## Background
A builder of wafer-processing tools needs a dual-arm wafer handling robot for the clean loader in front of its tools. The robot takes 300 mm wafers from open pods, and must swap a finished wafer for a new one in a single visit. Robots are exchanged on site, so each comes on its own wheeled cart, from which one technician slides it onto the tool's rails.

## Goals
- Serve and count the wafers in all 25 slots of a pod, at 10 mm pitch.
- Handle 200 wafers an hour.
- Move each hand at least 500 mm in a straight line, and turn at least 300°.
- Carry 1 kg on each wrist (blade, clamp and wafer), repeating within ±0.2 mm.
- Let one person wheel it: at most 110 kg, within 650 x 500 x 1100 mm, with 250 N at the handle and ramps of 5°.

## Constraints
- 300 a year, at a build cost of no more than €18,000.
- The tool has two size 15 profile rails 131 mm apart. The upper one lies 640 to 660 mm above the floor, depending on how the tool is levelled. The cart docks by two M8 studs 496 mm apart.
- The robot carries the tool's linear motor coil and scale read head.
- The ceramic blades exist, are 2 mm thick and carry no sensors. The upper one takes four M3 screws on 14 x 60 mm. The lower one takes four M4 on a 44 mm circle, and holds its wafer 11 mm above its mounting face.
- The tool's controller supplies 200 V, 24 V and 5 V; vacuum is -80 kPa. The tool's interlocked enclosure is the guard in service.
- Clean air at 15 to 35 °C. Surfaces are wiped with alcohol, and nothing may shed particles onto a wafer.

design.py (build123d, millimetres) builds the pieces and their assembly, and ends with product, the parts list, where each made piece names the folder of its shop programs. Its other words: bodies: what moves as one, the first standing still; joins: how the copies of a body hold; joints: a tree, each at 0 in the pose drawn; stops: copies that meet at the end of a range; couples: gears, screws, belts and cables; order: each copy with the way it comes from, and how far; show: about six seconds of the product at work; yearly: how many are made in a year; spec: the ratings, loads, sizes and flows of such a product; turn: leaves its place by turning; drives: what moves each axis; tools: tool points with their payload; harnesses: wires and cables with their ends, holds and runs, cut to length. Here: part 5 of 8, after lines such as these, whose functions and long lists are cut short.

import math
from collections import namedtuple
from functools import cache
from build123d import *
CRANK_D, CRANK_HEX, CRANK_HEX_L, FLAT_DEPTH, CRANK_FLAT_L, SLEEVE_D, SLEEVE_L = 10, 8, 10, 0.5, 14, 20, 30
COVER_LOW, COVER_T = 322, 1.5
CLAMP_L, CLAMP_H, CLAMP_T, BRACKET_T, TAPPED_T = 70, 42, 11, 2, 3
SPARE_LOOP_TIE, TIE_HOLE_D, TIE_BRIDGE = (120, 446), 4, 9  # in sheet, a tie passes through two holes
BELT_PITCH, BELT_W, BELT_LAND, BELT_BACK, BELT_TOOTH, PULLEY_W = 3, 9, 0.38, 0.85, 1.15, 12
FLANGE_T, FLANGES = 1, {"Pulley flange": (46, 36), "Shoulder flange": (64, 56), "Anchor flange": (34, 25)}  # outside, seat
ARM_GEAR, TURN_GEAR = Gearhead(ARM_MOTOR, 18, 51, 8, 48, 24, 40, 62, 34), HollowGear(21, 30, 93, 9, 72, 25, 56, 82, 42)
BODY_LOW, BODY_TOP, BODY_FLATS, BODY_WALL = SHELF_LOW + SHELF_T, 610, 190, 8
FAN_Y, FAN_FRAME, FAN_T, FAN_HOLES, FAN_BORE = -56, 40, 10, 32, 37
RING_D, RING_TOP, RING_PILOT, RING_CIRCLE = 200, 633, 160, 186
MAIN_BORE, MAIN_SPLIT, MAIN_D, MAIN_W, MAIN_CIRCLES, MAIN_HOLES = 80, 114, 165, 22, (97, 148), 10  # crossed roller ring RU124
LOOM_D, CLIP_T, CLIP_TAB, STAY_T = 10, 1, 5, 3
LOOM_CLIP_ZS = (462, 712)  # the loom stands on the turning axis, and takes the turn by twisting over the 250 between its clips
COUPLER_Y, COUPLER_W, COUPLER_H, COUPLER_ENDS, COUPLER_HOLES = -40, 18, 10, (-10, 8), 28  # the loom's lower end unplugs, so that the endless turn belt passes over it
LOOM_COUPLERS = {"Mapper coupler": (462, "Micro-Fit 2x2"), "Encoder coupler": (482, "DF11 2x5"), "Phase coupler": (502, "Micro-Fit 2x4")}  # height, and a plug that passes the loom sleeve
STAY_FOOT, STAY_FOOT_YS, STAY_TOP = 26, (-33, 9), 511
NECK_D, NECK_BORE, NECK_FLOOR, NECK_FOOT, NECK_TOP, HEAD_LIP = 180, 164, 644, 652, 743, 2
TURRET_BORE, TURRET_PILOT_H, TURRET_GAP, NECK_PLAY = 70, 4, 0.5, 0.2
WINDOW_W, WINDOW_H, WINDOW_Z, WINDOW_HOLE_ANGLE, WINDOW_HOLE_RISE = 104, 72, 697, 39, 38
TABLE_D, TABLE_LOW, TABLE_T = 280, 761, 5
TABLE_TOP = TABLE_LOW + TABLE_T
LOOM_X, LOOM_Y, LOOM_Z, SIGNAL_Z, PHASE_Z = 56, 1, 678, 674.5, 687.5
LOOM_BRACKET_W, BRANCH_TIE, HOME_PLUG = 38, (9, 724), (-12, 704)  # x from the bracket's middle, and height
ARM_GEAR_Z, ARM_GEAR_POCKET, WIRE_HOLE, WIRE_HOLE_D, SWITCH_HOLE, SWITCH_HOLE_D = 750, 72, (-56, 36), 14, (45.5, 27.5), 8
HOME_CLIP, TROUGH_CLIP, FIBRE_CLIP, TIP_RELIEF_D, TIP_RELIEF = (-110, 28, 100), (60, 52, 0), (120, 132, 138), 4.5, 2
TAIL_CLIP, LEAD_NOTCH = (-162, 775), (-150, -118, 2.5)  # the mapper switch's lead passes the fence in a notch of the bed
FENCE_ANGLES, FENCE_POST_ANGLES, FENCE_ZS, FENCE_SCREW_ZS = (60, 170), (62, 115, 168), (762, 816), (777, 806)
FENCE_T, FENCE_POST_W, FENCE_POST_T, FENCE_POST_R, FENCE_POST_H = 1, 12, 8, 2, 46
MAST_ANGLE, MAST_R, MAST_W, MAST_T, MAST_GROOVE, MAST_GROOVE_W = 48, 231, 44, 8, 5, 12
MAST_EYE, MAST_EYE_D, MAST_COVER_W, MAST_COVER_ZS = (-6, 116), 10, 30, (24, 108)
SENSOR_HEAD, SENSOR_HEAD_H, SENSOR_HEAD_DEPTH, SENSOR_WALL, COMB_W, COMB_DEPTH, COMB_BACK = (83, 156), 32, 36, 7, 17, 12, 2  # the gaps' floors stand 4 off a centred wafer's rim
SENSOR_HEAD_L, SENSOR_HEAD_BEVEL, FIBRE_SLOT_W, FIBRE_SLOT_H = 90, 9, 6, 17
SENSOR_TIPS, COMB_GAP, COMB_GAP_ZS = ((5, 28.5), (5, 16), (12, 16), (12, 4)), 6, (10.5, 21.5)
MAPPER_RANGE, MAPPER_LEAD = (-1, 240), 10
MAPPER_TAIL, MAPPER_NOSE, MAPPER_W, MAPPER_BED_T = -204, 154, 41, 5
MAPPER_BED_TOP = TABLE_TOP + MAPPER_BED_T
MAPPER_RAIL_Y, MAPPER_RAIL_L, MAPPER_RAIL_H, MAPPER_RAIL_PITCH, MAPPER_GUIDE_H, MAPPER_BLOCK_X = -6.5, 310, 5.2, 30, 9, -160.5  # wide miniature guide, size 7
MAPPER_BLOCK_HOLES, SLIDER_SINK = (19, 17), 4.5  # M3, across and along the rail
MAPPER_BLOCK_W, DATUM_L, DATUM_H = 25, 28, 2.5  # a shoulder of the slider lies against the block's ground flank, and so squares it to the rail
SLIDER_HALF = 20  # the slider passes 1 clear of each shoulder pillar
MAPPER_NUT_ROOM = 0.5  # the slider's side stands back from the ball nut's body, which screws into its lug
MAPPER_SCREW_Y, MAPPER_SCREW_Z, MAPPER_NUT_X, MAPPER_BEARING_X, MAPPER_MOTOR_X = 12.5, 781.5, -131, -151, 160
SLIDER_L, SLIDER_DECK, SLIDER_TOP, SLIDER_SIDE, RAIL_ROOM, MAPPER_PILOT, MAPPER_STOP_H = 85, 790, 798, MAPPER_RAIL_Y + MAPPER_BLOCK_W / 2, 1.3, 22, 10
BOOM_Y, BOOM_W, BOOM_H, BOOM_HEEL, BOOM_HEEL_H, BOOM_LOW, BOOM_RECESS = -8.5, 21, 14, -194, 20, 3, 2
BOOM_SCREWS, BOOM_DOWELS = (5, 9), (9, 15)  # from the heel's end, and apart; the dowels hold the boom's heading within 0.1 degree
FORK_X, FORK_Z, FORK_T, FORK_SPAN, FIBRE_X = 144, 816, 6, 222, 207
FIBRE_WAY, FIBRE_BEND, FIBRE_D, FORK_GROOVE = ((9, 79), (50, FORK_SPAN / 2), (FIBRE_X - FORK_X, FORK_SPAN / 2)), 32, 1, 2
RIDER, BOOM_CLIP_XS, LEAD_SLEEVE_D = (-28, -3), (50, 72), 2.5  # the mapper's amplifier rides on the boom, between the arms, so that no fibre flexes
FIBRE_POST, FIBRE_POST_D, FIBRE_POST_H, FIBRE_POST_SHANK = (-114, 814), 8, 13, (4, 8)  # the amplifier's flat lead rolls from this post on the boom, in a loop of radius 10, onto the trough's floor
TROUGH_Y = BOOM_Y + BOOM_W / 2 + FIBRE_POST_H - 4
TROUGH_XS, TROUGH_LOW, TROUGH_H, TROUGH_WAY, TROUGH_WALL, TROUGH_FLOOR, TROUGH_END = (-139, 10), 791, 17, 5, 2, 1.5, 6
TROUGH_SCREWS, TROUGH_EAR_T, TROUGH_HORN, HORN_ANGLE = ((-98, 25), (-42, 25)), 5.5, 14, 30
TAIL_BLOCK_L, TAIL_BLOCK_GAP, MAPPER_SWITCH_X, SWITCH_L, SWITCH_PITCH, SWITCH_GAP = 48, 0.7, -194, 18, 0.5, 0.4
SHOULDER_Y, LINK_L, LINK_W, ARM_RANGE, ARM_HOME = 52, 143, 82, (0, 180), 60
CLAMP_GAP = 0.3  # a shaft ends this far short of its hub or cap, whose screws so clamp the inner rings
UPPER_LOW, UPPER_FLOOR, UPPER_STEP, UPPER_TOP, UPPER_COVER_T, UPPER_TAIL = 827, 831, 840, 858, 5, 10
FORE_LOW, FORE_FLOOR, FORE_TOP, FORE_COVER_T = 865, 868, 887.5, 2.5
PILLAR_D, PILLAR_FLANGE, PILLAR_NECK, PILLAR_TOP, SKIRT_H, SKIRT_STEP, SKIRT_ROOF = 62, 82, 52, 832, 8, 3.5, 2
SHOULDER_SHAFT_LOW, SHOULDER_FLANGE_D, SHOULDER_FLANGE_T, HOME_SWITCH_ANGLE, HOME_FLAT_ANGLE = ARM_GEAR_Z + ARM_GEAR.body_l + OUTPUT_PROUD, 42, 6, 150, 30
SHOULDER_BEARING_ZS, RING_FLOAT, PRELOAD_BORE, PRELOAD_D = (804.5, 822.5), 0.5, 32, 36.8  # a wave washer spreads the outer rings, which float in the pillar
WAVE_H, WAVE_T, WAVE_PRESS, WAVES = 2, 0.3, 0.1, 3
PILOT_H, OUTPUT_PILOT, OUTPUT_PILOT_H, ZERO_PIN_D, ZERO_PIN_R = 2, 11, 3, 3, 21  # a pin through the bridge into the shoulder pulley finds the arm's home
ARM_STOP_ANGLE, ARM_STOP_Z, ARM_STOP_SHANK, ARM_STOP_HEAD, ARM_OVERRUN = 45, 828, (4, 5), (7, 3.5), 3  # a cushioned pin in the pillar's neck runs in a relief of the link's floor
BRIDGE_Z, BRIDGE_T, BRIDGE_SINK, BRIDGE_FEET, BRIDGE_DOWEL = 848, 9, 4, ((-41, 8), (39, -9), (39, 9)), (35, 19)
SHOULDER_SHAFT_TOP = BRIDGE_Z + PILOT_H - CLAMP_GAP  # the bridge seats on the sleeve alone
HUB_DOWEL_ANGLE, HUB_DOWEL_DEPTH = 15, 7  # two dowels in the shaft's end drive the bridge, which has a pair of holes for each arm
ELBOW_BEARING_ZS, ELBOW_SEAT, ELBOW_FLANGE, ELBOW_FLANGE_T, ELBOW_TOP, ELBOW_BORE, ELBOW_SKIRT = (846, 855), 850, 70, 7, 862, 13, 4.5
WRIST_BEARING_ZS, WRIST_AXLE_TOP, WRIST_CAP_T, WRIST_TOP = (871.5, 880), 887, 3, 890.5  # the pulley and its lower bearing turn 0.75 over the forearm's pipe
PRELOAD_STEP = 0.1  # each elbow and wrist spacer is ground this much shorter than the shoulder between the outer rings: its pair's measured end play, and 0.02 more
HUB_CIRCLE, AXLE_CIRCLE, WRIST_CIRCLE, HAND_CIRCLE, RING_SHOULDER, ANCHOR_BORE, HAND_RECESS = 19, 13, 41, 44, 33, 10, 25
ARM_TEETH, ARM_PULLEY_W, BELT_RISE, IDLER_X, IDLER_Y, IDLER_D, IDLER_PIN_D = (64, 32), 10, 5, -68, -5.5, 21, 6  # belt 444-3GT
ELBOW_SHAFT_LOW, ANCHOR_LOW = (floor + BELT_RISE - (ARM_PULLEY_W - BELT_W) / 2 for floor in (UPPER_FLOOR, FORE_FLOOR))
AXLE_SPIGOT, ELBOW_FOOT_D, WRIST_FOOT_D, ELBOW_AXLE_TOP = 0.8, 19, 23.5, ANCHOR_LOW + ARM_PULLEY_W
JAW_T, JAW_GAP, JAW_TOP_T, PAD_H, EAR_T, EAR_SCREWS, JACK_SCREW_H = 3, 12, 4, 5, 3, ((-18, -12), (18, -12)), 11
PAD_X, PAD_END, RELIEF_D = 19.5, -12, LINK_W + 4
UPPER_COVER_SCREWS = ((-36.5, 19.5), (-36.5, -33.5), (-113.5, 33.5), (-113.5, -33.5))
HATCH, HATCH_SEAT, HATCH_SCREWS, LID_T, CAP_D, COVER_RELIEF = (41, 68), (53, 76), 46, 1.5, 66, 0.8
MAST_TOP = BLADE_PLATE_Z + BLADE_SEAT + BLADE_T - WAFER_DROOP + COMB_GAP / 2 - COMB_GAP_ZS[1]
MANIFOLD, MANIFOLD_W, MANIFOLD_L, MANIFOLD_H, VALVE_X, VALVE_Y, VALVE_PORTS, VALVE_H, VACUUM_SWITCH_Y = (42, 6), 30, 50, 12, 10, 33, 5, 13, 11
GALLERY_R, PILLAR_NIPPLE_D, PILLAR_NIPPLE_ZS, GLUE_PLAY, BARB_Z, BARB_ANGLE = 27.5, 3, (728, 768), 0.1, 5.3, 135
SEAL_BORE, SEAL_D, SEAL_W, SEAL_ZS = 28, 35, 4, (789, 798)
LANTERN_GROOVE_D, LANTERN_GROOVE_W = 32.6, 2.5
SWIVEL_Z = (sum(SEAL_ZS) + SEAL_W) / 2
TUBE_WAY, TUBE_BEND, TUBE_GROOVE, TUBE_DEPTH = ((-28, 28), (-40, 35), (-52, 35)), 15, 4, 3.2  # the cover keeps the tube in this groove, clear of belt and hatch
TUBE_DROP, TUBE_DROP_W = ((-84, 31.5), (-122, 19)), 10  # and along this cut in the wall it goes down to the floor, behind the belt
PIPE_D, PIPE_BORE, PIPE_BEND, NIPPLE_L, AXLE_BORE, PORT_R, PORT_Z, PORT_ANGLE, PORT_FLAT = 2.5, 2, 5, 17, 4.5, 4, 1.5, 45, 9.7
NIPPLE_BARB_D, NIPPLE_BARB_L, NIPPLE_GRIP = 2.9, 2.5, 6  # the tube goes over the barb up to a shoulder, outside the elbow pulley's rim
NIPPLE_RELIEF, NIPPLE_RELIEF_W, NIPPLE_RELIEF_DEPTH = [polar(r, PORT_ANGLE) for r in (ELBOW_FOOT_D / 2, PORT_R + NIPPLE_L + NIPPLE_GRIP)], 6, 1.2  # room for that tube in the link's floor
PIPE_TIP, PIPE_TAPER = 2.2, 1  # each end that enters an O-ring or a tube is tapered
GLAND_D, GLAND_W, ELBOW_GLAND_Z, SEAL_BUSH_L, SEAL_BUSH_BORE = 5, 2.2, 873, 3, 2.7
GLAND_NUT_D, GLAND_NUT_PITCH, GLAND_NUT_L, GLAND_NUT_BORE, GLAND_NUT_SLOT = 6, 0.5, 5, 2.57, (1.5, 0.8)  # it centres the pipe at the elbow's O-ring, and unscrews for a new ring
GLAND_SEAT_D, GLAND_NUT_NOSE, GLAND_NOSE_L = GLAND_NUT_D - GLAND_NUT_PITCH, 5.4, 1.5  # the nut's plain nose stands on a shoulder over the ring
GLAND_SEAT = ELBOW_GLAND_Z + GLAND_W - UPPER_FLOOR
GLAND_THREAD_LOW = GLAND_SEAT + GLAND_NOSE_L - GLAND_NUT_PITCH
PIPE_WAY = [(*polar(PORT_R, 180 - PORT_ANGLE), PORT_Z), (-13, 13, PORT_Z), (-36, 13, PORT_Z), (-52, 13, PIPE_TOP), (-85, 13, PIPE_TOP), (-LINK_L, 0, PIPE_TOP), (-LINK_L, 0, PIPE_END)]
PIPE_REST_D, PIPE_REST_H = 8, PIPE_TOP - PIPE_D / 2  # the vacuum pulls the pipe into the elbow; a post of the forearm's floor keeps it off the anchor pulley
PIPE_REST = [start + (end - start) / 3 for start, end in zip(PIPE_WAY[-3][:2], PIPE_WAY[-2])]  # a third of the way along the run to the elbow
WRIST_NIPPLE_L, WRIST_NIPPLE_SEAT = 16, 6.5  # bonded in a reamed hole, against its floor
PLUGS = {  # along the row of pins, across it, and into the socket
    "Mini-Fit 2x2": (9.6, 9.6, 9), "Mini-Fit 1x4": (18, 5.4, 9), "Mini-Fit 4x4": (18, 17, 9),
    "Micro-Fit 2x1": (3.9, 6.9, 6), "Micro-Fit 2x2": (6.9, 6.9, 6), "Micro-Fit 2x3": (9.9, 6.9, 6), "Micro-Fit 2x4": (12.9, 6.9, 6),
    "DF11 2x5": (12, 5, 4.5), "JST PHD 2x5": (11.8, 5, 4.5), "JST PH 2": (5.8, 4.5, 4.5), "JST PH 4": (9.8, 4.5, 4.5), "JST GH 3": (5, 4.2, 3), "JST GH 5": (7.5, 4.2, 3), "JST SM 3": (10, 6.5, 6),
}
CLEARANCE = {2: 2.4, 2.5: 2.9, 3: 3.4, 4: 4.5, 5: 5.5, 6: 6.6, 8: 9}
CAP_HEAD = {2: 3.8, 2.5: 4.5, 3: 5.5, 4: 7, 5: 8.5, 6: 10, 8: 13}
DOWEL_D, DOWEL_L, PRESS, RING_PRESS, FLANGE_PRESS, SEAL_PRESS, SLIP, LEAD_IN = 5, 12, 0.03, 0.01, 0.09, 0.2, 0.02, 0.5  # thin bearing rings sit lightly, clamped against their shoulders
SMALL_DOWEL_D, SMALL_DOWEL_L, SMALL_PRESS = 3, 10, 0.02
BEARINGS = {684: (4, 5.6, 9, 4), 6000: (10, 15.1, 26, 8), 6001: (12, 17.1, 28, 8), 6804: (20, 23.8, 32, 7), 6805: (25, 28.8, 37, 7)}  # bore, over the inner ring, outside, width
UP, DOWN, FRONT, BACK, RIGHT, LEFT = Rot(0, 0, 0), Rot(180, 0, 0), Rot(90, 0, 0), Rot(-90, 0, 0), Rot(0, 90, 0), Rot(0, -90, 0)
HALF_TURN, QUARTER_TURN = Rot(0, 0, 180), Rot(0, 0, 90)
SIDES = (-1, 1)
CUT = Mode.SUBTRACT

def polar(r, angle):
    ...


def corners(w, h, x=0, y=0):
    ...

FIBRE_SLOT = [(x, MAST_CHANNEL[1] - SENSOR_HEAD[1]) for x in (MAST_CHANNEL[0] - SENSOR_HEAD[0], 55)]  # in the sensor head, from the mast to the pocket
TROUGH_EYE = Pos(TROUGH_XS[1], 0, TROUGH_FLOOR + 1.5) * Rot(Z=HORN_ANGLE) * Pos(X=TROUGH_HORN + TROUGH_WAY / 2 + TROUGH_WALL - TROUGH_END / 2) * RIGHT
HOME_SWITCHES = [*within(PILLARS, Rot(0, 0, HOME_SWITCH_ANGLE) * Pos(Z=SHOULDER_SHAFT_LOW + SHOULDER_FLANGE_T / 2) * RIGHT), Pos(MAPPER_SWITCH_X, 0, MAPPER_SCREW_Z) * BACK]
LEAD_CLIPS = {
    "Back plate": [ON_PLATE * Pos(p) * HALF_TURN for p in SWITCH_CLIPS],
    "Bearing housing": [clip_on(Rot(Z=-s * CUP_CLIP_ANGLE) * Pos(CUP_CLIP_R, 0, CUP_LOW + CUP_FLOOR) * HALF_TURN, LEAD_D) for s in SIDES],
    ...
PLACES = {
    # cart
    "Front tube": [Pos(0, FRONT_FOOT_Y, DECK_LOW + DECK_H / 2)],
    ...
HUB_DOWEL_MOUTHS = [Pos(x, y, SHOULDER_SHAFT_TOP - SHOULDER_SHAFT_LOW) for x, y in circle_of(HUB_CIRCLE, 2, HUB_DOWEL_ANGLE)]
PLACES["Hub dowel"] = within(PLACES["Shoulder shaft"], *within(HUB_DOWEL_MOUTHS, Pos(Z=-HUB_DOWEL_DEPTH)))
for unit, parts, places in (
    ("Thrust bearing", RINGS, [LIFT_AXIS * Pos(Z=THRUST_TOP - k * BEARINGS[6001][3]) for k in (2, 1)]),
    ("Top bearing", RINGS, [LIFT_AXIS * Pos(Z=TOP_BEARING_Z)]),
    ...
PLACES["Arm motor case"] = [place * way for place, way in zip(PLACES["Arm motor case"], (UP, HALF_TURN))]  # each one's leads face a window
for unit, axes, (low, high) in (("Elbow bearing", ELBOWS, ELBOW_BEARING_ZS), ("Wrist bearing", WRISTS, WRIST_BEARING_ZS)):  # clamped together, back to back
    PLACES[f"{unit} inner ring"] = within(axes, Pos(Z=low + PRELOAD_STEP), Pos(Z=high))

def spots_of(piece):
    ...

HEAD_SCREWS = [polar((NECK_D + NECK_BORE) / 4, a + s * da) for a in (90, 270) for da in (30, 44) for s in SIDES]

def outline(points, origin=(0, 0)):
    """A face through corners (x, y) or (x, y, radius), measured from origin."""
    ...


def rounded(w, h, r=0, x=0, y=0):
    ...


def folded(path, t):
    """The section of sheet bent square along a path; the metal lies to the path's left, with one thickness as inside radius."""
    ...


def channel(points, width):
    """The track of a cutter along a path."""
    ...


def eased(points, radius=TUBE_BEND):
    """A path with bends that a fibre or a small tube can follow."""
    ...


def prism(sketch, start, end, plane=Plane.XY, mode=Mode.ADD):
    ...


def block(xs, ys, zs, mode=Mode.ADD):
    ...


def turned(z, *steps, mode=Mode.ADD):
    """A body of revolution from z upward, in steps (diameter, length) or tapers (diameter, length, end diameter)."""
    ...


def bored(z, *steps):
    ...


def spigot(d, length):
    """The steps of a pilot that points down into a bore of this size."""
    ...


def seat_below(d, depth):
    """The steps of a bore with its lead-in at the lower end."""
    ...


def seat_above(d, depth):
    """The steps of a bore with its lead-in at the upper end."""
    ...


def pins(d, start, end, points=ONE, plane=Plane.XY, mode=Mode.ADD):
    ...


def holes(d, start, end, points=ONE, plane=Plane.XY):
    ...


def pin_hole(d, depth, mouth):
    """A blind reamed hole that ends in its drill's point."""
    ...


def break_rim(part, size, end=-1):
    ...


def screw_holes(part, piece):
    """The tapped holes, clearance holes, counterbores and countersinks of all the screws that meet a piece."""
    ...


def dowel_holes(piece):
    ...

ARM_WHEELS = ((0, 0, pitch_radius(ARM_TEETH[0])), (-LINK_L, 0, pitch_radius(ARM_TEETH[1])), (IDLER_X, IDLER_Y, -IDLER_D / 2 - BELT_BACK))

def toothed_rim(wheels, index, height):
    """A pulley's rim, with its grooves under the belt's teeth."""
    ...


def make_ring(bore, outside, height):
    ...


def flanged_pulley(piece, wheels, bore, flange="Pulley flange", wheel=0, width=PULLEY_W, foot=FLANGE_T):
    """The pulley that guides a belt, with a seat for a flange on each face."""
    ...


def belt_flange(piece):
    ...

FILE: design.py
def make_fixed_loom_stay():
    """Stands on the shelf and holds the loom's lower clip; the couplers drop into its fork with their wires on."""
    (near, far), top, clip = STAY_FOOT_YS, STAY_TOP - BODY_LOW, LOOM_CLIP_ZS[0] + CLIP_TAB + 1 - BODY_LOW
    (left, right), (z, _) = (COUPLER_Y + s * (COUPLER_HOLES / 2 + 6) for s in SIDES), LOOM_COUPLERS["Mapper coupler"]
    edge = [(far, 0), (far, clip, 3), (right, clip, 3), (right, top, 3), (left, top, 3), (left, FAN_T + 5, 3), (near, FAN_T + 5, 2), (near, 0)]
    with BuildPart() as stay:
        prism(folded([(-STAY_FOOT, 0), (0, 0), (0, top)], STAY_T), -far, -left, Plane.XZ)
        prism(outline(edge), -STAY_FOOT, 0, Plane.YZ, Mode.INTERSECT)
        prism(rounded(COUPLER_W + 0.4, 2 * (STAY_TOP - z) + COUPLER_H + 1, 1, COUPLER_Y, top), -STAY_T, 0, Plane.YZ, CUT)
        screw_holes(stay, "Fixed loom stay")
    return stay.part


def make_turning_loom_stay():
    with BuildPart() as stay:
        prism(folded([(0, LOOM_CLIP_ZS[1] - CLIP_TAB - 1 - NECK_TOP), (0, 0), (-24, 0)], STAY_T), -6, 17, Plane.YZ)
        screw_holes(stay, "Turning loom stay")
    return stay.part


# ---------------------------------------------------------------- turret


def window_plan():
    return Plane.YZ * rounded(WINDOW_W, WINDOW_H, 8, 0, WINDOW_Z - RING_TOP)


def make_turret():
    with BuildPart() as turret:
        turned(-TURRET_PILOT_H, *spigot(MAIN_BORE, TURRET_PILOT_H), (MAIN_SPLIT - 2, TURRET_GAP), (RING_D, NECK_FOOT - RING_TOP - TURRET_GAP), (NECK_D - NECK_PLAY, NECK_TOP - NECK_FOOT))
        bored(-TURRET_PILOT_H, (TURRET_BORE, NECK_FLOOR - RING_TOP + TURRET_PILOT_H), (NECK_BORE, NECK_TOP - NECK_FLOOR))
        extrude(window_plan(), amount=RING_D, both=True, mode=CUT)
        for angle in (side + s * WINDOW_HOLE_ANGLE for side in (90, 270) for s in SIDES):  # M3 for window covers
            holes(3, NECK_BORE / 2 - 1, NECK_D / 2 + 1, [(0, WINDOW_Z - RING_TOP + s * WINDOW_HOLE_RISE) for s in SIDES], Plane(Rot(0, 0, angle) * FRONT))
        holes(3, NECK_BORE / 2 - 1, NECK_D / 2 + 1, [(0, WINDOW_Z - RING_TOP - WINDOW_HOLE_RISE)], Plane(FRONT))  # M3 for a cable tie
        screw_holes(turret, "Turret")
        dowel_holes("Turret")
    return turret.part


def make_turret_head():
    shoulders = [(0, s * SHOULDER_Y) for s in SIDES]
    with BuildPart() as head:
        turned(-HEAD_LIP, (RING_D - 2, 1, RING_D), (RING_D, TABLE_LOW - NECK_TOP + HEAD_LIP - 1))
        bored(-HEAD_LIP, *seat_below(NECK_D, HEAD_LIP))
        holes(ARM_GEAR_POCKET, 0, ARM_GEAR_Z - NECK_TOP, shoulders)
        holes(ARM_GEAR.body, 0, TABLE_LOW - NECK_TOP, shoulders)
        for d, piece in ((WIRE_HOLE_D + 4, "Table grommet"), (SWITCH_HOLE_D + 4, "Switch grommet"), (PILLAR_NIPPLE_D + 1, "Pillar nipple")):
            holes(d, 0, TABLE_LOW - NECK_TOP, spots_of(piece))
        x, y, _ = LEAD_CLIPS["Turntable"][1].position
        holes(TIP_RELIEF_D, TABLE_LOW - NECK_TOP - TIP_RELIEF, TABLE_LOW - NECK_TOP, [(x, y)])  # under a clip screw's tip
        screw_holes(head, "Turret head")
        dowel_holes("Turret head")
    return head.part


def make_manifold():
    """The middle gallery feeds both valves by a cross drilling; each outer one leads from a valve past its switch to an arm."""
    middle, outlet, inlet = MANIFOLD_H / 2, VALVE_Y - VALVE_PORTS / 2, VALVE_Y + VALVE_PORTS / 2
    with BuildPart() as manifold:
        prism(rounded(MANIFOLD_W, MANIFOLD_L, 0.5, 0, MANIFOLD_L / 2), 0, MANIFOLD_H)
        screw_holes(manifold, "Manifold")
        for x, end in ((-VALVE_X, outlet), (0, inlet), (VALVE_X, outlet)):
            holes(5, -5, 0, [(x, middle)], Plane.XZ)
            holes(3.2, -end - 1.5, 0, [(x, middle)], Plane.XZ)
        holes(2.5, -VALVE_X - 1.5, MANIFOLD_W / 2, [(inlet, middle)], Plane.YZ)
        holes(PIPE_BORE, middle, MANIFOLD_H, corners(2 * VALVE_X, VALVE_PORTS, 0, VALVE_Y))
        holes(5, middle + 0.5, MANIFOLD_H, [(s * VALVE_X, VACUUM_SWITCH_Y) for s in SIDES])
    return manifold.part


def make_fibre_post():
    d, length = FIBRE_POST_SHANK
    with BuildPart() as post:
        turned(-length, (d - 0.6, LEAD_IN, d + 2 * PRESS), (d + 2 * PRESS, length - LEAD_IN), (FIBRE_POST_D, FIBRE_POST_H))
        holes(LEAD_SLEEVE_D, -FIBRE_POST_D / 2, FIBRE_POST_D / 2, [(0, FIBRE_POST_H - 4)], Plane.YZ)  # grips the lead's sleeve
    return post.part


def make_fibre_trough():
    """Guides the rolling lead of the mapper's fibre amplifier and keeps it off the ball screw"""
    (near, y), (far, _) = TROUGH_SCREWS
    half, ear = TROUGH_WAY / 2 + TROUGH_WALL, y + 4 - TROUGH_Y
    with BuildPart() as trough:
        prism(outline([(near - 12, 0), (far + 12, 0), (far + 12, half), (far + 5, half, 5.5), (far + 5, ear, 3), (near - 5, ear, 3), (near - 5, half, 5.5), (near - 12, half)]), 0, TROUGH_EAR_T)
        prism(Face(trough_way(TROUGH_HORN).offset_2d(half)), 0, TROUGH_H)
        prism(Face(trough_way().offset_2d(TROUGH_WAY / 2)), TROUGH_FLOOR, TROUGH_H, mode=CUT)
        holes(LEAD_SLEEVE_D, -TROUGH_END, TROUGH_END, plane=Plane(TROUGH_EYE))  # grips the lead's sleeve
        screw_holes(trough, "Fibre trough")
    return trough.part


def trough_way(horn=TROUGH_HORN - TROUGH_END + TROUGH_WALL):
    """Straight under the loop, then a horn that leads out over the slider's path."""
    tail, nose = TROUGH_XS
    return eased([(tail, 0), (nose, 0), Vector(nose, 0) + polar(horn, HORN_ANGLE)])


def make_loom_bracket():
    drop = LOOM_Z - NECK_TOP
    with BuildPart() as bracket:
        prism(folded([(LOOM_Y, drop - 17), (LOOM_Y, 0), (-18, 0)], TAPPED_T), -LOOM_BRACKET_W / 2, LOOM_BRACKET_W / 2, Plane.YZ)
        prism(rounded(20.4, 26.6, 1, 0, drop), -TAPPED_T, TAPPED_T, Plane.XZ, CUT)
        holes(TIE_HOLE_D, -TAPPED_T, TAPPED_T, [(BRANCH_TIE[0], BRANCH_TIE[1] - NECK_TOP + s * TIE_BRIDGE / 2) for s in SIDES], Plane.XZ)
        prism(rounded(*(size + 0.4 for size in PLUGS["JST SM 3"][1::-1]), 0.5, HOME_PLUG[0], HOME_PLUG[1] - NECK_TOP), -TAPPED_T, TAPPED_T, Plane.XZ, CUT)
        screw_holes(bracket, "Loom bracket")
    return bracket.part


def make_turntable():
    with BuildPart() as table:
        with BuildSketch():
            Circle(TABLE_D / 2)
            Rectangle(MAST_R + 6, MAST_W, rotation=MAST_ANGLE, align=(Align.MIN, Align.CENTER))
            with GridLocations(0, 2 * SHOULDER_Y, 1, 2):
                Circle(PILLAR_FLANGE / 2 + 0.5, mode=CUT)
            for d, piece in ((WIRE_HOLE_D, "Table grommet"), (SWITCH_HOLE_D, "Switch grommet")):
                with Locations(*spots_of(piece)):
                    Circle(d / 2, mode=CUT)
            with Locations(*HEAD_SCREWS):  # key holes: head, table and arms lift off as one
                Circle(4, mode=CUT)
        extrude(amount=TABLE_T)
        fillet([e for e in table.edges().filter_by(Axis.Z) if abs(math.hypot(e.center().X, e.center().Y) - TABLE_D / 2) < 0.1 and e.center().Y > 1], 10)
        screw_holes(table, "Turntable")
        dowel_holes("Turntable")
    return table.part


def make_fence():
    with BuildPart() as fence:
        with BuildSketch(Plane.XZ.rotated((0, 0, FENCE_ANGLES[0]))):
            with Locations((TABLE_D / 2, 0)):
                Rectangle(FENCE_T, FENCE_ZS[1] - FENCE_ZS[0], align=Align.MIN)
        revolve(axis=Axis.Z, revolution_arc=FENCE_ANGLES[1] - FENCE_ANGLES[0])
        screw_holes(fence, "Fence")
    return fence.part


def make_fence_post():
    with BuildPart() as post:
        prism(rounded(FENCE_POST_W, FENCE_POST_T, FENCE_POST_R, -FENCE_POST_W / 2), 0, FENCE_POST_H)
        screw_holes(post, "Fence post")
    return post.part


def make_sensor_mast():
    with BuildPart() as mast:
        with BuildSketch():
            Rectangle(MAST_T, MAST_W)
            with Locations((-MAST_T / 2, 0)):
                Rectangle(2 * MAST_GROOVE, MAST_GROOVE_W, mode=CUT)  # channel for the fibres
        extrude(amount=MAST_TOP - TABLE_TOP)
        holes(MAST_EYE_D, -MAST_T, MAST_T, [MAST_EYE], Plane.YZ)
        screw_holes(mast, "Sensor mast")
    return mast.part


def make_mast_cover():
    low, top = MAST_COVER_ZS
    with BuildPart() as cover:
        prism(rounded(top - low, MAST_COVER_W, 1, (low + top) / 2), 0, FENCE_T)
        screw_holes(cover, "Mast cover")
    return cover.part


def sensor_head_plan():
    return outline([(0, 0), (SENSOR_HEAD_L, 0), (SENSOR_HEAD_L, SENSOR_HEAD_H - SENSOR_HEAD_BEVEL), (SENSOR_HEAD_L - SENSOR_HEAD_BEVEL, SENSOR_HEAD_H), (0, SENSOR_HEAD_H)])


def make_sensor_head():
    with BuildPart() as head:
        prism(sensor_head_plan(), -SENSOR_HEAD_DEPTH, 0, Plane.XZ)
        prism(rounded(54, SENSOR_HEAD_H - 3, 5.2, 28.5, SENSOR_HEAD_H / 2), -SENSOR_HEAD_DEPTH, -SENSOR_WALL, Plane.XZ, CUT)  # pocket, seats and slot for the fibres
        holes(3, -SENSOR_WALL, 0, SENSOR_TIPS, Plane.XZ)
        prism(channel(FIBRE_SLOT, FIBRE_SLOT_W), 0, FIBRE_SLOT_H, mode=CUT)
        screw_holes(head, "Sensor head")
    return head.part


def make_sensor_head_cover():
    with BuildPart() as cover:
        prism(sensor_head_plan(), 0, FENCE_T)
        fillet(cover.edges().filter_by(Axis.Z), FENCE_T)
        screw_holes(cover, "Sensor head cover")
    return cover.part


def make_sensor_comb():
    with BuildPart() as comb:
        block((0, COMB_W), (0, SENSOR_HEAD_H), (0, COMB_DEPTH))
        for y in COMB_GAP_ZS:  # each wafer's rim runs through a gap
            block((0, COMB_W), (y - COMB_GAP / 2, y + COMB_GAP / 2), (COMB_BACK, COMB_DEPTH), CUT)
        holes(3, 0, COMB_DEPTH, SENSOR_TIPS)
        screw_holes(comb, "Sensor comb")
    return comb.part


def make_target_bracket():
    with BuildPart() as bracket:
        prism(folded([(-55, 0), (0, 0), (0, 35)], BRACKET_T), 6, 34)
        prism(folded([(0, 8), (0, 0), (17, 0)], BRACKET_T), -55, -36, Plane.YZ)
        block((-BRACKET_T, 0), (5, 35), (-23, 6))
        holes(3, -BRACKET_T, 0, [(9, 21), (9, -9)], Plane.YZ)
        screw_holes(bracket, "Target bracket")
    return bracket.part


# ---------------------------------------------------------------- mapper


def make_mapper_bed():
    stop = MAPPER_TAIL + MAPPER_RANGE[0]
    side = [(stop - 4, 0), (MAPPER_NOSE, 0), (MAPPER_NOSE, MAPPER_BED_T), (stop, MAPPER_BED_T), (stop, MAPPER_BED_T + 3), (stop - 4, MAPPER_BED_T + 3)]
    with BuildPart() as bed:
        prism(outline(side), -MAPPER_W / 2, MAPPER_W / 2, Plane.XZ)
        start, end, depth = LEAD_NOTCH
        prism(rounded(end - start, 16, 6, (start + end) / 2, MAPPER_W / 2 - depth + 8), 0, MAPPER_BED_T, mode=CUT)
        screw_holes(bed, "Mapper bed")
    return bed.part


def make_mapper_slider():
    deck, top, lug, seat = SLIDER_DECK - MAPPER_BED_TOP, SLIDER_TOP - MAPPER_BED_TOP, MAPPER_NUT_X - MAPPER_TAIL, MAPPER_BLOCK_X - MAPPER_TAIL
    side = [(0, 1), (seat - 21, 1), (seat - 21, MAPPER_GUIDE_H), (seat + 21, MAPPER_GUIDE_H), (seat + 21, 1), (SLIDER_L, 1), (SLIDER_L, deck), (22, deck), (22, top), (0, top)]
    with BuildPart() as slider:
        prism(outline(side), -SLIDER_SIDE, SLIDER_HALF, Plane.XZ)
        block((seat - DATUM_L / 2, seat + DATUM_L / 2), (-SLIDER_HALF, MAPPER_RAIL_Y - MAPPER_BLOCK_W / 2), (MAPPER_GUIDE_H - DATUM_H, MAPPER_GUIDE_H))
        for x, y in corners(*MAPPER_BLOCK_HOLES[::-1], seat, MAPPER_RAIL_Y):  # the counterbores open to the sides
            prism(rounded(CAP_HEAD[3] + 1, 6, 0, x, y + math.copysign(3, y - MAPPER_RAIL_Y)), deck - SLIDER_SINK, deck, mode=CUT)
        block((lug - 8, lug), (SLIDER_SIDE, SLIDER_HALF), (1, deck))
        block((lug, SLIDER_L), (SLIDER_SIDE - MAPPER_NUT_ROOM, SLIDER_SIDE), (0, deck), CUT)
        block((0, SLIDER_L), (MAPPER_RAIL_Y - 8, MAPPER_RAIL_Y + 8), (0, MAPPER_RAIL_H + RAIL_ROOM), CUT)
        holes(10, lug - 8, lug, [(MAPPER_SCREW_Y, MAPPER_SCREW_Z - MAPPER_BED_TOP)], Plane.YZ)
        screw_holes(slider, "Mapper slider")
        holes(SMALL_DOWEL_D - SMALL_PRESS, top - SMALL_DOWEL_L / 2, top, [(x - MAPPER_TAIL, y) for x, y in spots_of("Boom dowel")])
    return slider.part


def make_mapper_tail_block():
    height, (_, _, seat, width) = MAPPER_SCREW_Z - MAPPER_BED_TOP, BEARINGS[684]
    with BuildPart() as tail:
        block((-TAIL_BLOCK_L, 0), (SLIDER_SIDE + TAIL_BLOCK_GAP - MAPPER_SCREW_Y, MAPPER_W / 2 - MAPPER_SCREW_Y), (0, 18))
        holes(seat + 2 * SLIP, -width - 1, 0, [(0, height)], Plane.YZ)  # the bearing finds its own place along the screw
        holes(7, -7, 0, [(0, height)], Plane.YZ)
        holes(5, -10, 10, [(MAPPER_SWITCH_X - MAPPER_BEARING_X, height)], Plane.XZ)  # M5 x 0.5
        screw_holes(tail, "Mapper tail block")
    return tail.part


def make_mapper_motor_bracket():
    stop, face = MAPPER_TAIL + SLIDER_L + MAPPER_RANGE[1] - MAPPER_NOSE, MAPPER_MOTOR_X - MAPPER_NOSE
    with BuildPart() as bracket:
        block((0, face), (-16, MAPPER_SCREW_Y + 16), (-MAPPER_BED_T, 26))
        block((stop, 0), (-16, 0), (0, MAPPER_STOP_H))  # the slider stops on this foot
        holes(MAPPER_PILOT + 0.1, 0, face, [(MAPPER_SCREW_Y, MAPPER_SCREW_Z - MAPPER_BED_TOP)], Plane.YZ)
        screw_holes(bracket, "Mapper motor bracket")
    return bracket.part


def make_mapper_boom():
    pad, top = FORK_X - BOOM_HEEL, FORK_Z - SLIDER_TOP
    side = [(0, 0), (12, 0), (12, BOOM_LOW), (pad + 18, BOOM_LOW), (pad + 18, top), (pad, top), (pad - 4, BOOM_H, 6), (92, BOOM_H, 6), (86, BOOM_HEEL_H), (0, BOOM_HEEL_H)]
    with BuildPart() as boom:
        prism(outline(side), -BOOM_W / 2, BOOM_W / 2, Plane.XZ)
        prism(rounded(36, 7, 3, 90, 9), BOOM_W / 2 - BOOM_RECESS, BOOM_W / 2, Plane.XZ, CUT)
        holes(FIBRE_POST_SHANK[0], -FIBRE_POST_SHANK[1] - 1, 0, plane=Plane(PLACES["Mapper boom"][0].inverse() * PLACES["Fibre post"][0]))
        screw_holes(boom, "Mapper boom")
        holes(SMALL_DOWEL_D + SLIP, 0, SMALL_DOWEL_L / 2 + 1, [(BOOM_DOWELS[0], s * BOOM_DOWELS[1] / 2) for s in SIDES])
    return boom.part


def fibre_way(side):
    """From over the boom to one of the fork's heads."""
    middle = FIBRE_WAY[0][0]
    return eased([(middle - FIBRE_BEND - 1, BOOM_Y), (middle, BOOM_Y), *((x, side * y) for x, y in FIBRE_WAY)], FIBRE_BEND)


def make_mapper_fork():
    outer, inner, step = FORK_SPAN / 2 + 9, FORK_SPAN / 2 - 9, FIBRE_X - FORK_X - 1
    half = [(0, 85, 4), (46, outer, 6), (73, outer), (73, inner), (54, inner, 6), (18, 73, 6)]
    with BuildPart() as fork:
        prism(outline(half + [(x, -y, *r) for x, y, *r in reversed(half)]), 0, FORK_T)
        block((step, 73), (-outer, outer), (FORK_T / 2, FORK_T), CUT)
        for s in SIDES:
            prism(Face(fibre_way(s).offset_2d(FORK_GROOVE / 2)), FORK_T - FORK_GROOVE, FORK_T, mode=CUT)  # for the fibres
        screw_holes(fork, "Mapper fork")
    return fork.part


def make_mapper_shield():
    with BuildPart() as shield:
        prism(folded([(-15, 0), (0, 0), (0, 34)], COVER_T), -33, 33, Plane.YZ)
        screw_holes(shield, "Mapper shield")
    return shield.part


# ---------------------------------------------------------------- arms


def journal(number, length):
    """The steps of a shaft's upper end that takes this bearing."""
    d = BEARINGS[number][0]
    return (d, length - LEAD_IN), (d, LEAD_IN, d - 0.6)


def inner_spacer(number, low, high):
    """The ring from the inner ring of a bearing that stands at `low` up to `high`."""
    bore, shoulder, _, width = BEARINGS[number]
    return make_ring(bore + 0.1, shoulder - 0.3, high - low - width)

def make_shoulder_pillar():
    height, neck, seals, swivel, seat = (z - TABLE_LOW for z in (PILLAR_TOP, UPPER_LOW - 3, SEAL_ZS[0], SWIVEL_Z, SHOULDER_BEARING_ZS[0] - RING_FLOAT))
    with BuildPart() as pillar:
        turned(0, (PILLAR_FLANGE, TABLE_T), (PILLAR_D, neck - TABLE_T), (PILLAR_NECK, height - neck))
        bored(0, *seat_below(ARM_GEAR.body + SLIP, 14), (SHOULDER_FLANGE_D + 2, seals - 16), (SEAL_BORE + 3, 2), *seat_above(SEAL_D, seat - seals), *seat_above(BEARINGS[6805][2], height - seat))
        screw_holes(pillar, "Shoulder pillar")
        holes(PILLAR_NIPPLE_D + GLUE_PLAY, 0, swivel + 1.5, [(0, GALLERY_R)])  # vacuum to the room between the seals
        holes(PIPE_BORE, -PILLAR_D / 2, 0, [(0, swivel)], Plane.XZ)
        holes(5, 0, PILLAR_D, plane=Plane(PLACES["Shoulder pillar"][0].inverse() * HOME_SWITCHES[0]))  # M5 x 0.5
        pin_hole(ARM_STOP_SHANK[0] - PRESS, ARM_STOP_SHANK[1] + 0.2, PLACES["Shoulder pillar"][0].inverse() * PLACES["Arm stop pin"][0])
    return pillar.part


def make_pillar_nipple():
    return make_ring(PIPE_BORE, PILLAR_NIPPLE_D, PILLAR_NIPPLE_ZS[1] - PILLAR_NIPPLE_ZS[0])


def axle_nipple_steps():
    """Shank, shoulder, neck and barb"""
    shank = ELBOW_FOOT_D / 2 - PORT_R
    return (PIPE_D, shank), (NIPPLE_BARB_D, NIPPLE_L - NIPPLE_GRIP - shank), (PIPE_D, NIPPLE_GRIP - NIPPLE_BARB_L), (NIPPLE_BARB_D, NIPPLE_BARB_L, PIPE_TIP)


def make_axle_nipple():
    with BuildPart() as nipple:
        turned(0, *axle_nipple_steps())
        Hole(PIPE_BORE / 2)
    return nipple.part


def make_wrist_nipple():
    with BuildPart() as nipple:
        turned(0, (PIPE_D - SLIP, WRIST_NIPPLE_L - PIPE_TAPER), (PIPE_D - SLIP, PIPE_TAPER, PIPE_TIP))  # the taper leads it through the O-ring
        Hole(PIPE_BORE / 2)
    return nipple.part


def make_seal_bush():
    return make_ring(SEAL_BUSH_BORE, GLAND_D + 2 * PRESS, SEAL_BUSH_L)  # pressed down to its axle's shoulder, it is the gland's floor


def make_gland_nut():
    slot_w, slot_depth = GLAND_NUT_SLOT
    with BuildPart() as nut:
        turned(0, (GLAND_NUT_NOSE, GLAND_NOSE_L), (GLAND_NUT_D, GLAND_NUT_L - GLAND_NOSE_L))
        Hole(GLAND_NUT_BORE / 2)
        block((-GLAND_NUT_D, GLAND_NUT_D), (-slot_w / 2, slot_w / 2), (GLAND_NUT_L - slot_depth, GLAND_NUT_L), CUT)
    return nut.part


def make_lantern_ring():
    with BuildPart() as ring:
        Cylinder(SEAL_D / 2 + PRESS, SEAL_ZS[1] - SEAL_ZS[0] - SEAL_W)
        Cylinder(SEAL_D, LANTERN_GROOVE_W, mode=CUT)  # the groove feeds the hole however the ring is turned
        Cylinder(LANTERN_GROOVE_D / 2, LANTERN_GROOVE_W)
        Hole(SEAL_BORE / 2 + 1)
        holes(PIPE_BORE, -SEAL_D, 0, plane=Plane.XZ)
    return ring.part


def make_forearm_pipe():
    """Glued into the wrist axle; its other leg turns in the elbow axle's O-ring."""
    with BuildPart() as pipe:
        with BuildLine() as way:
            FilletPolyline(*PIPE_WAY, radius=PIPE_BEND)
        with BuildSketch(Plane(PIPE_WAY[0], z_dir=Vector(PIPE_WAY[1]) - Vector(PIPE_WAY[0]))):
            Circle(PIPE_D / 2)
            Circle(PIPE_BORE / 2, mode=CUT)
        sweep(path=way.wire())
        taper = outline([(PIPE_TIP / 2, 0), (PIPE_D, 0), (PIPE_D, 2 * PIPE_TAPER), (PIPE_D - PIPE_TIP / 2, 2 * PIPE_TAPER)])
        revolve(Pos(PIPE_WAY[-1]) * (Plane.XZ * taper), Axis(PIPE_WAY[-1], (0, 0, 1)), mode=CUT)
    return pipe.part


def make_shoulder_shaft():
    height, seat, swivel = (z - SHOULDER_SHAFT_LOW for z in (SHOULDER_SHAFT_TOP, SHOULDER_BEARING_ZS[0], SWIVEL_Z))
    with BuildPart() as shaft:
        turned(-OUTPUT_PILOT_H, *spigot(OUTPUT_PILOT, OUTPUT_PILOT_H), (SHOULDER_FLANGE_D, SHOULDER_FLANGE_T), (SEAL_BORE, seat - SHOULDER_FLANGE_T - 1.5), (SEAL_BORE, 1.5, SEAL_BORE - 1),
               *journal(6805, height - seat))
        prism(Rot(0, 0, HOME_FLAT_ANGLE) * rounded(3, 20, 0, SHOULDER_FLANGE_D / 2), 0, SHOULDER_FLANGE_T, mode=CUT)  # the home switch sees this flat
        bored(swivel - 2, (5, height - swivel - 4), (6, 6))  # M6 at the top
        holes(2.5, 0, SEAL_BORE, [(0, swivel)], Plane.YZ)
        screw_holes(shaft, "Shoulder shaft")
        for mouth in HUB_DOWEL_MOUTHS:
            pin_hole(SMALL_DOWEL_D - SMALL_PRESS, HUB_DOWEL_DEPTH + 1, mouth)
    return shaft.part


def make_shoulder_spacer():
    return inner_spacer(6805, *SHOULDER_BEARING_ZS)


def make_preload_ring():
    return make_ring(PRELOAD_BORE, PRELOAD_D, SHOULDER_BEARING_ZS[1] - SHOULDER_BEARING_ZS[0] - BEARINGS[6805][3] - WAVE_H)


def make_shoulder_sleeve():
    return inner_spacer(6805, SHOULDER_BEARING_ZS[1], BRIDGE_Z)


def make_shoulder_pulley():
    foot, top = ELBOW_SHAFT_LOW - PILLAR_TOP, ARM_PULLEY_W + FLANGE_T
    with BuildPart() as pulley:
        toothed_rim(ARM_WHEELS, 0, ARM_PULLEY_W)
        turned(-foot - PILOT_H, *spigot(BEARINGS[6805][2], PILOT_H), (FLANGES["Shoulder flange"][1] + FLANGE_PRESS, foot + top))
        Hole(PRELOAD_BORE / 2)
        holes(ZERO_PIN_D, top - 5, top, [polar(ZERO_PIN_R, s * ARM_HOME) for s in SIDES])
        screw_holes(pulley, "Shoulder pulley")
    return pulley.part


def make_shoulder_flange():
    return belt_flange("Shoulder flange")


def make_drive_bridge():
    floor = BRIDGE_T - BRIDGE_SINK
    with BuildPart() as bridge:
        prism(outline([(-47, 2, 4), (-14, -24, 20), (38, -24, 5), (46, -10, 8), (46, 10, 8), (38, 24, 5), (-16, 24, 10), (-28, 14, 8), (-47, 14, 4)]), 0, BRIDGE_T)
        bored(0, (BEARINGS[6805][0] + SLIP, PILOT_H), (13, floor - PILOT_H), (HUB_CIRCLE + 8, BRIDGE_SINK))
        prism(channel([(0, 0), polar(32, BARB_ANGLE)], 7), floor, BRIDGE_T, mode=CUT)  # for the vacuum tube
        holes(ZERO_PIN_D, 0, BRIDGE_T, [(ZERO_PIN_R, 0)])
        holes(SMALL_DOWEL_D + SLIP, 0, BRIDGE_T, [(x, y - math.copysign(SHOULDER_Y, y)) for x, y in spots_of("Hub dowel")])
        screw_holes(bridge, "Drive bridge")
        dowel_holes("Drive bridge")
    return bridge.part


def link_plan(tail=0):
    return rounded(LINK_L + LINK_W + tail, LINK_W, LINK_W / 2, (tail - LINK_L) / 2)


def belt_room(link, floor, depth, bay_w):
    """The pocket for a belt and its tensioner, on a floor whose origin lies under the large pulley."""
    prism(outline([(33, -35.5, 32), (33, 35.5, 32), (-LINK_L - 24, 21.5, 22), (-LINK_L - 24, -21.5, 22)]), 0, depth, floor, CUT)
    prism(rounded(50, bay_w, 6, IDLER_X), 0, depth, floor, CUT)
    for s in SIDES:  # the tensioner slides between two pads
        prism(outline([(-6, -bay_w / 2 - 1), (6, -bay_w / 2 - 1), (6, PAD_END, 3), (-6, PAD_END, 3)], (s * PAD_X - IDLER_X, 0)), 0, PAD_H, floor)
        fillet(link.edges(Select.NEW).filter_by(Axis.Z), 3.2)


def arm_stop_relief():
    """The room that the stop pin sweeps in the link's floor"""
    middle, spread = ARM_STOP_ANGLE - sum(ARM_RANGE) / 2, (ARM_RANGE[1] - ARM_RANGE[0]) / 2 + ARM_OVERRUN
    apex = polar(ARM_STOP_HEAD[0] / 2 / math.sin(math.radians(spread)), middle)
    with BuildSketch(mode=Mode.PRIVATE) as relief:
        Circle(PILLAR_D / 2 + 0.8)
        add(outline([(0, 0), *(polar(PILLAR_D, middle + k * spread / 2) for k in range(-2, 3))], apex), mode=Mode.INTERSECT)
        fillet(relief.vertices().sort_by_distance((0, 0, 0))[1:], 2.1)
    return relief.sketch


def make_upper_link():
    half, top, floor, step = LINK_W / 2, UPPER_TOP - UPPER_LOW, UPPER_FLOOR - UPPER_LOW, UPPER_STEP - UPPER_LOW
    belly = [(half, half, half), (-105, half, 60), (-LINK_L - 35, 30, 34)]
    with BuildPart() as link:
        prism(link_plan(UPPER_TAIL), step, top)
        prism(outline(belly + [(x, -y, r) for x, y, r in reversed(belly)]), 0, step)
        turned(-SKIRT_H, (72, SKIRT_STEP), (78, SKIRT_H - SKIRT_STEP))  # labyrinth skirt round the pillar
        belt_room(link, Plane.XY.offset(floor), top, LINK_W - 8)
        holes(LINK_W - 7, BRIDGE_Z - UPPER_LOW, top, [(UPPER_TAIL, 0)])
        holes(ELBOW_FLANGE + 0.05, ELBOW_SEAT - UPPER_LOW, top, [(-LINK_L, 0)])
        prism(rounded(15, 23, 3, -40.5, 11.5), floor, BRIDGE_Z - UPPER_LOW)  # island between the belt's runs
        pins(6.5, floor, top, [UPPER_COVER_SCREWS[0]])
        prism(Face(eased(TUBE_WAY).offset_2d(TUBE_GROOVE / 2)), top - TUBE_DEPTH, top, mode=CUT)
        prism(channel(TUBE_DROP, TUBE_DROP_W), floor, top, mode=CUT)
        bored(-SKIRT_H, (PILLAR_D + 2, SKIRT_H - SKIRT_ROOF), (PILLAR_NECK + 2, floor + SKIRT_ROOF))
        prism(arm_stop_relief(), -SKIRT_ROOF, floor, mode=CUT)
        holes(ELBOW_FOOT_D + 2 * SLIP, floor - AXLE_SPIGOT, floor, [(-LINK_L, 0)])
        prism(Pos(X=-LINK_L) * channel(NIPPLE_RELIEF, NIPPLE_RELIEF_W), floor - NIPPLE_RELIEF_DEPTH, floor, mode=CUT)
        screw_holes(link, "Upper link")
        dowel_holes("Upper link")
    return link.part


def make_upper_link_cover():
    seat = UPPER_COVER_T - LID_T
    with BuildPart() as cover:
        prism(link_plan(UPPER_TAIL), 0, UPPER_COVER_T)
        break_rim(cover, 0.5)
        bored(0, (50, seat), (CAP_D + 0.5, LID_T))
        prism(rounded(*HATCH, 5.5, IDLER_X), 0, seat, mode=CUT)
        prism(rounded(*HATCH_SEAT, 9, IDLER_X), seat, UPPER_COVER_T, mode=CUT)
        holes(46, 0, UPPER_COVER_T, [(-LINK_L, 0)])
        screw_holes(cover, "Upper link cover")
        holes(RELIEF_D, UPPER_COVER_T - COVER_RELIEF, UPPER_COVER_T, [(-LINK_L, 0)])  # relief under the forearm
    return cover.part


def make_shoulder_cap():
    with BuildPart() as cap:
        with BuildSketch():
            Circle(CAP_D / 2)
            with Locations((-CAP_D / 2 - 5, 0)):
                Circle(7, mode=CUT)  # nail notch
        extrude(amount=LID_T)
        screw_holes(cap, "Shoulder cap")
    return cap.part


def make_hatch_lid():
    with BuildPart() as lid:
        with BuildSketch():
            RectangleRounded(HATCH_SEAT[0] - 0.5, HATCH_SEAT[1] - 0.5, 9)
        extrude(amount=LID_T)
        screw_holes(lid, "Hatch lid")
    return lid.part


def axle_passage(gland, top, angle):
    """The vacuum's way from a port in an axle's foot up to its O-ring gland"""
    bored(0, (AXLE_BORE, gland - SEAL_BUSH_L), (GLAND_D, top - gland + SEAL_BUSH_L))
    holes(PIPE_D + GLUE_PLAY, 0, WRIST_FOOT_D, plane=Plane(Rot(0, 0, angle) * Pos(Z=PORT_Z) * RIGHT))


def make_elbow_axle():
    seat, top = ANCHOR_LOW - FLANGE_T - UPPER_FLOOR, ELBOW_AXLE_TOP - UPPER_FLOOR
    with BuildPart() as axle:
        turned(-AXLE_SPIGOT, (ELBOW_FOOT_D, 8 + AXLE_SPIGOT), (12, seat - 8), (ANCHOR_BORE - SLIP, top - seat))
        block((-ANCHOR_BORE, FLAT_DEPTH - ANCHOR_BORE / 2), (-5, 5), (seat + 1, top), CUT)
        screw_holes(axle, "Elbow axle")
        axle_passage(ELBOW_GLAND_Z - UPPER_FLOOR, top, PORT_ANGLE)
        bored(GLAND_SEAT, (GLAND_SEAT_D, GLAND_THREAD_LOW - GLAND_SEAT), (GLAND_NUT_D, top - GLAND_THREAD_LOW))
    return axle.part


def make_elbow_shaft():
    seat = ELBOW_BEARING_ZS[0] + PRELOAD_STEP - ELBOW_SHAFT_LOW
    with BuildPart() as shaft:
        toothed_rim(ARM_WHEELS, 1, ARM_PULLEY_W)
        turned(ARM_PULLEY_W, (27, seat - ARM_PULLEY_W), *journal(6805, ELBOW_TOP + PILOT_H - CLAMP_GAP - ELBOW_SHAFT_LOW - seat))
        bored(0, (ELBOW_FOOT_D + 1, ELBOW_SKIRT), (ELBOW_BORE, ELBOW_TOP - ELBOW_SHAFT_LOW))
        screw_holes(shaft, "Elbow shaft")
    return shaft.part


def make_elbow_spacer():
    return inner_spacer(6805, ELBOW_BEARING_ZS[0] + PRELOAD_STEP, ELBOW_BEARING_ZS[1])  # its length sets the preload


def make_elbow_housing():
    (low, high), (_, _, outside, width) = ELBOW_BEARING_ZS, BEARINGS[6805]
    with BuildPart() as housing:
        turned(0, (45, ELBOW_SEAT - low), (ELBOW_FLANGE, ELBOW_FLANGE_T), (45, ELBOW_TOP - ELBOW_SEAT - ELBOW_FLANGE_T))
        bored(0, *seat_below(outside - RING_PRESS, width), (RING_SHOULDER, high - low - width), *seat_above(outside - RING_PRESS, width))
        screw_holes(housing, "Elbow housing")
    return housing.part


def make_anchor_pulley():
    return flanged_pulley("Anchor pulley", ARM_WHEELS, ANCHOR_BORE, "Anchor flange", 1, ARM_PULLEY_W)


def make_anchor_flange():
    return belt_flange("Anchor flange")


def make_forearm():
    top, floor = FORE_TOP - FORE_LOW, Plane(Pos(-LINK_L, 0, FORE_FLOOR - FORE_LOW) * HALF_TURN)
    with BuildPart() as link:
        prism(link_plan(), 0, top)
        break_rim(link, 0.5, 0)
        pins(28.5, ELBOW_TOP - FORE_LOW, 0)
        belt_room(link, floor, top, LINK_W - 14)
        pins(PIPE_REST_D, 0, PIPE_REST_H, [PIPE_REST], floor)
        bored(ELBOW_TOP - FORE_LOW, (BEARINGS[6805][0] + SLIP, PILOT_H), (ELBOW_BORE, FORE_FLOOR - ELBOW_TOP))
        holes(WRIST_FOOT_D + 2 * SLIP, FORE_FLOOR - FORE_LOW - AXLE_SPIGOT, top, [(-LINK_L, 0)])
        screw_holes(link, "Forearm")
    return link.part


def make_forearm_cover():
    with BuildPart() as cover:
        prism(link_plan(), 0, FORE_COVER_T)
        break_rim(cover, 0.5)
        holes(51, 0, FORE_COVER_T, [(-LINK_L, 0)])
        screw_holes(cover, "Forearm cover")
    return cover.part


def make_wrist_axle():
    seat, height = WRIST_BEARING_ZS[0] + PRELOAD_STEP - FORE_FLOOR, WRIST_AXLE_TOP - FORE_FLOOR
    with BuildPart() as axle:
        turned(-AXLE_SPIGOT, (WRIST_FOOT_D, seat + AXLE_SPIGOT), *journal(6804, height - CLAMP_GAP - seat))
        prism(Rot(0, 0, -PORT_ANGLE) * rounded(6, WRIST_FOOT_D, 0, PORT_FLAT + 3), -AXLE_SPIGOT, seat + LEAD_IN, mode=CUT)  # flat for the port
        screw_holes(axle, "Wrist axle")
        axle_passage(height - GLAND_W, height, -PORT_ANGLE)
    return axle.part


def make_wrist_spacer():
    return inner_spacer(6804, WRIST_BEARING_ZS[0] + PRELOAD_STEP, WRIST_BEARING_ZS[1])  # its length sets the preload


def make_wrist_cap():
    with BuildPart() as cap:
        pins(WRIST_FOOT_D, 0, WRIST_CAP_T)
        Hole(CLEARANCE[3] / 2)  # clear of the nipple, which runs in the bush below
        screw_holes(cap, "Wrist cap")
    return cap.part


def make_wrist_pulley():
    (low, high), (_, _, outside, width) = WRIST_BEARING_ZS, BEARINGS[6804]
    with BuildPart() as pulley:
        toothed_rim(ARM_WHEELS, 0, PULLEY_W)
        pins(50, PULLEY_W, WRIST_TOP - low)
        bored(0, *seat_below(outside - RING_PRESS, width), (28, high - low - width), *seat_above(outside - RING_PRESS, WRIST_TOP - high))
        screw_holes(pulley, "Wrist pulley")
    return pulley.part


def jaw_plan():
    return outline([(-13, -20), (-12, -21), (12, -21), (13, -20), (13, -5), (4.5, 7.5), (-4.5, 7.5), (-13, -5)])


def make_tensioner():
    with BuildPart() as tensioner:
        prism(jaw_plan(), 0, JAW_T + JAW_GAP)
        block((-13, 13), (-5, 8), (JAW_T, JAW_T + JAW_GAP), CUT)
        prism(rounded(44, 16, 2, 0, -13), PAD_H, PAD_H + EAR_T)
        holes(IDLER_D + 2, JAW_T, JAW_T + JAW_GAP)
        with BuildSketch(Plane.XY.offset(PAD_H)):
            with Locations(*EAR_SCREWS):
                SlotOverall(11.5, CLEARANCE[3], rotation=90)
        extrude(amount=EAR_T, mode=CUT)
        Hole((IDLER_PIN_D + SLIP) / 2)
        screw_holes(tensioner, "Tensioner")
    return tensioner.part


def make_tensioner_top():
    with BuildPart() as top:
        prism(jaw_plan(), 0, JAW_TOP_T)
        Hole((IDLER_PIN_D - PRESS) / 2)
        screw_holes(top, "Tensioner top")
    return top.part


def make_idler_hub():
    with BuildPart() as hub:
        turned(0, (9, 3), (12, JAW_GAP - 6), (9, 3))
        Hole(IDLER_PIN_D / 2)
    return hub.part


def make_idler_roller():
    with BuildPart() as roller:
        pins(IDLER_D, 0.5, JAW_GAP - 0.5)
        bored(0, (9.1, 2.95), (12.1, JAW_GAP - 5.9), (9.1, 3))
    return roller.part
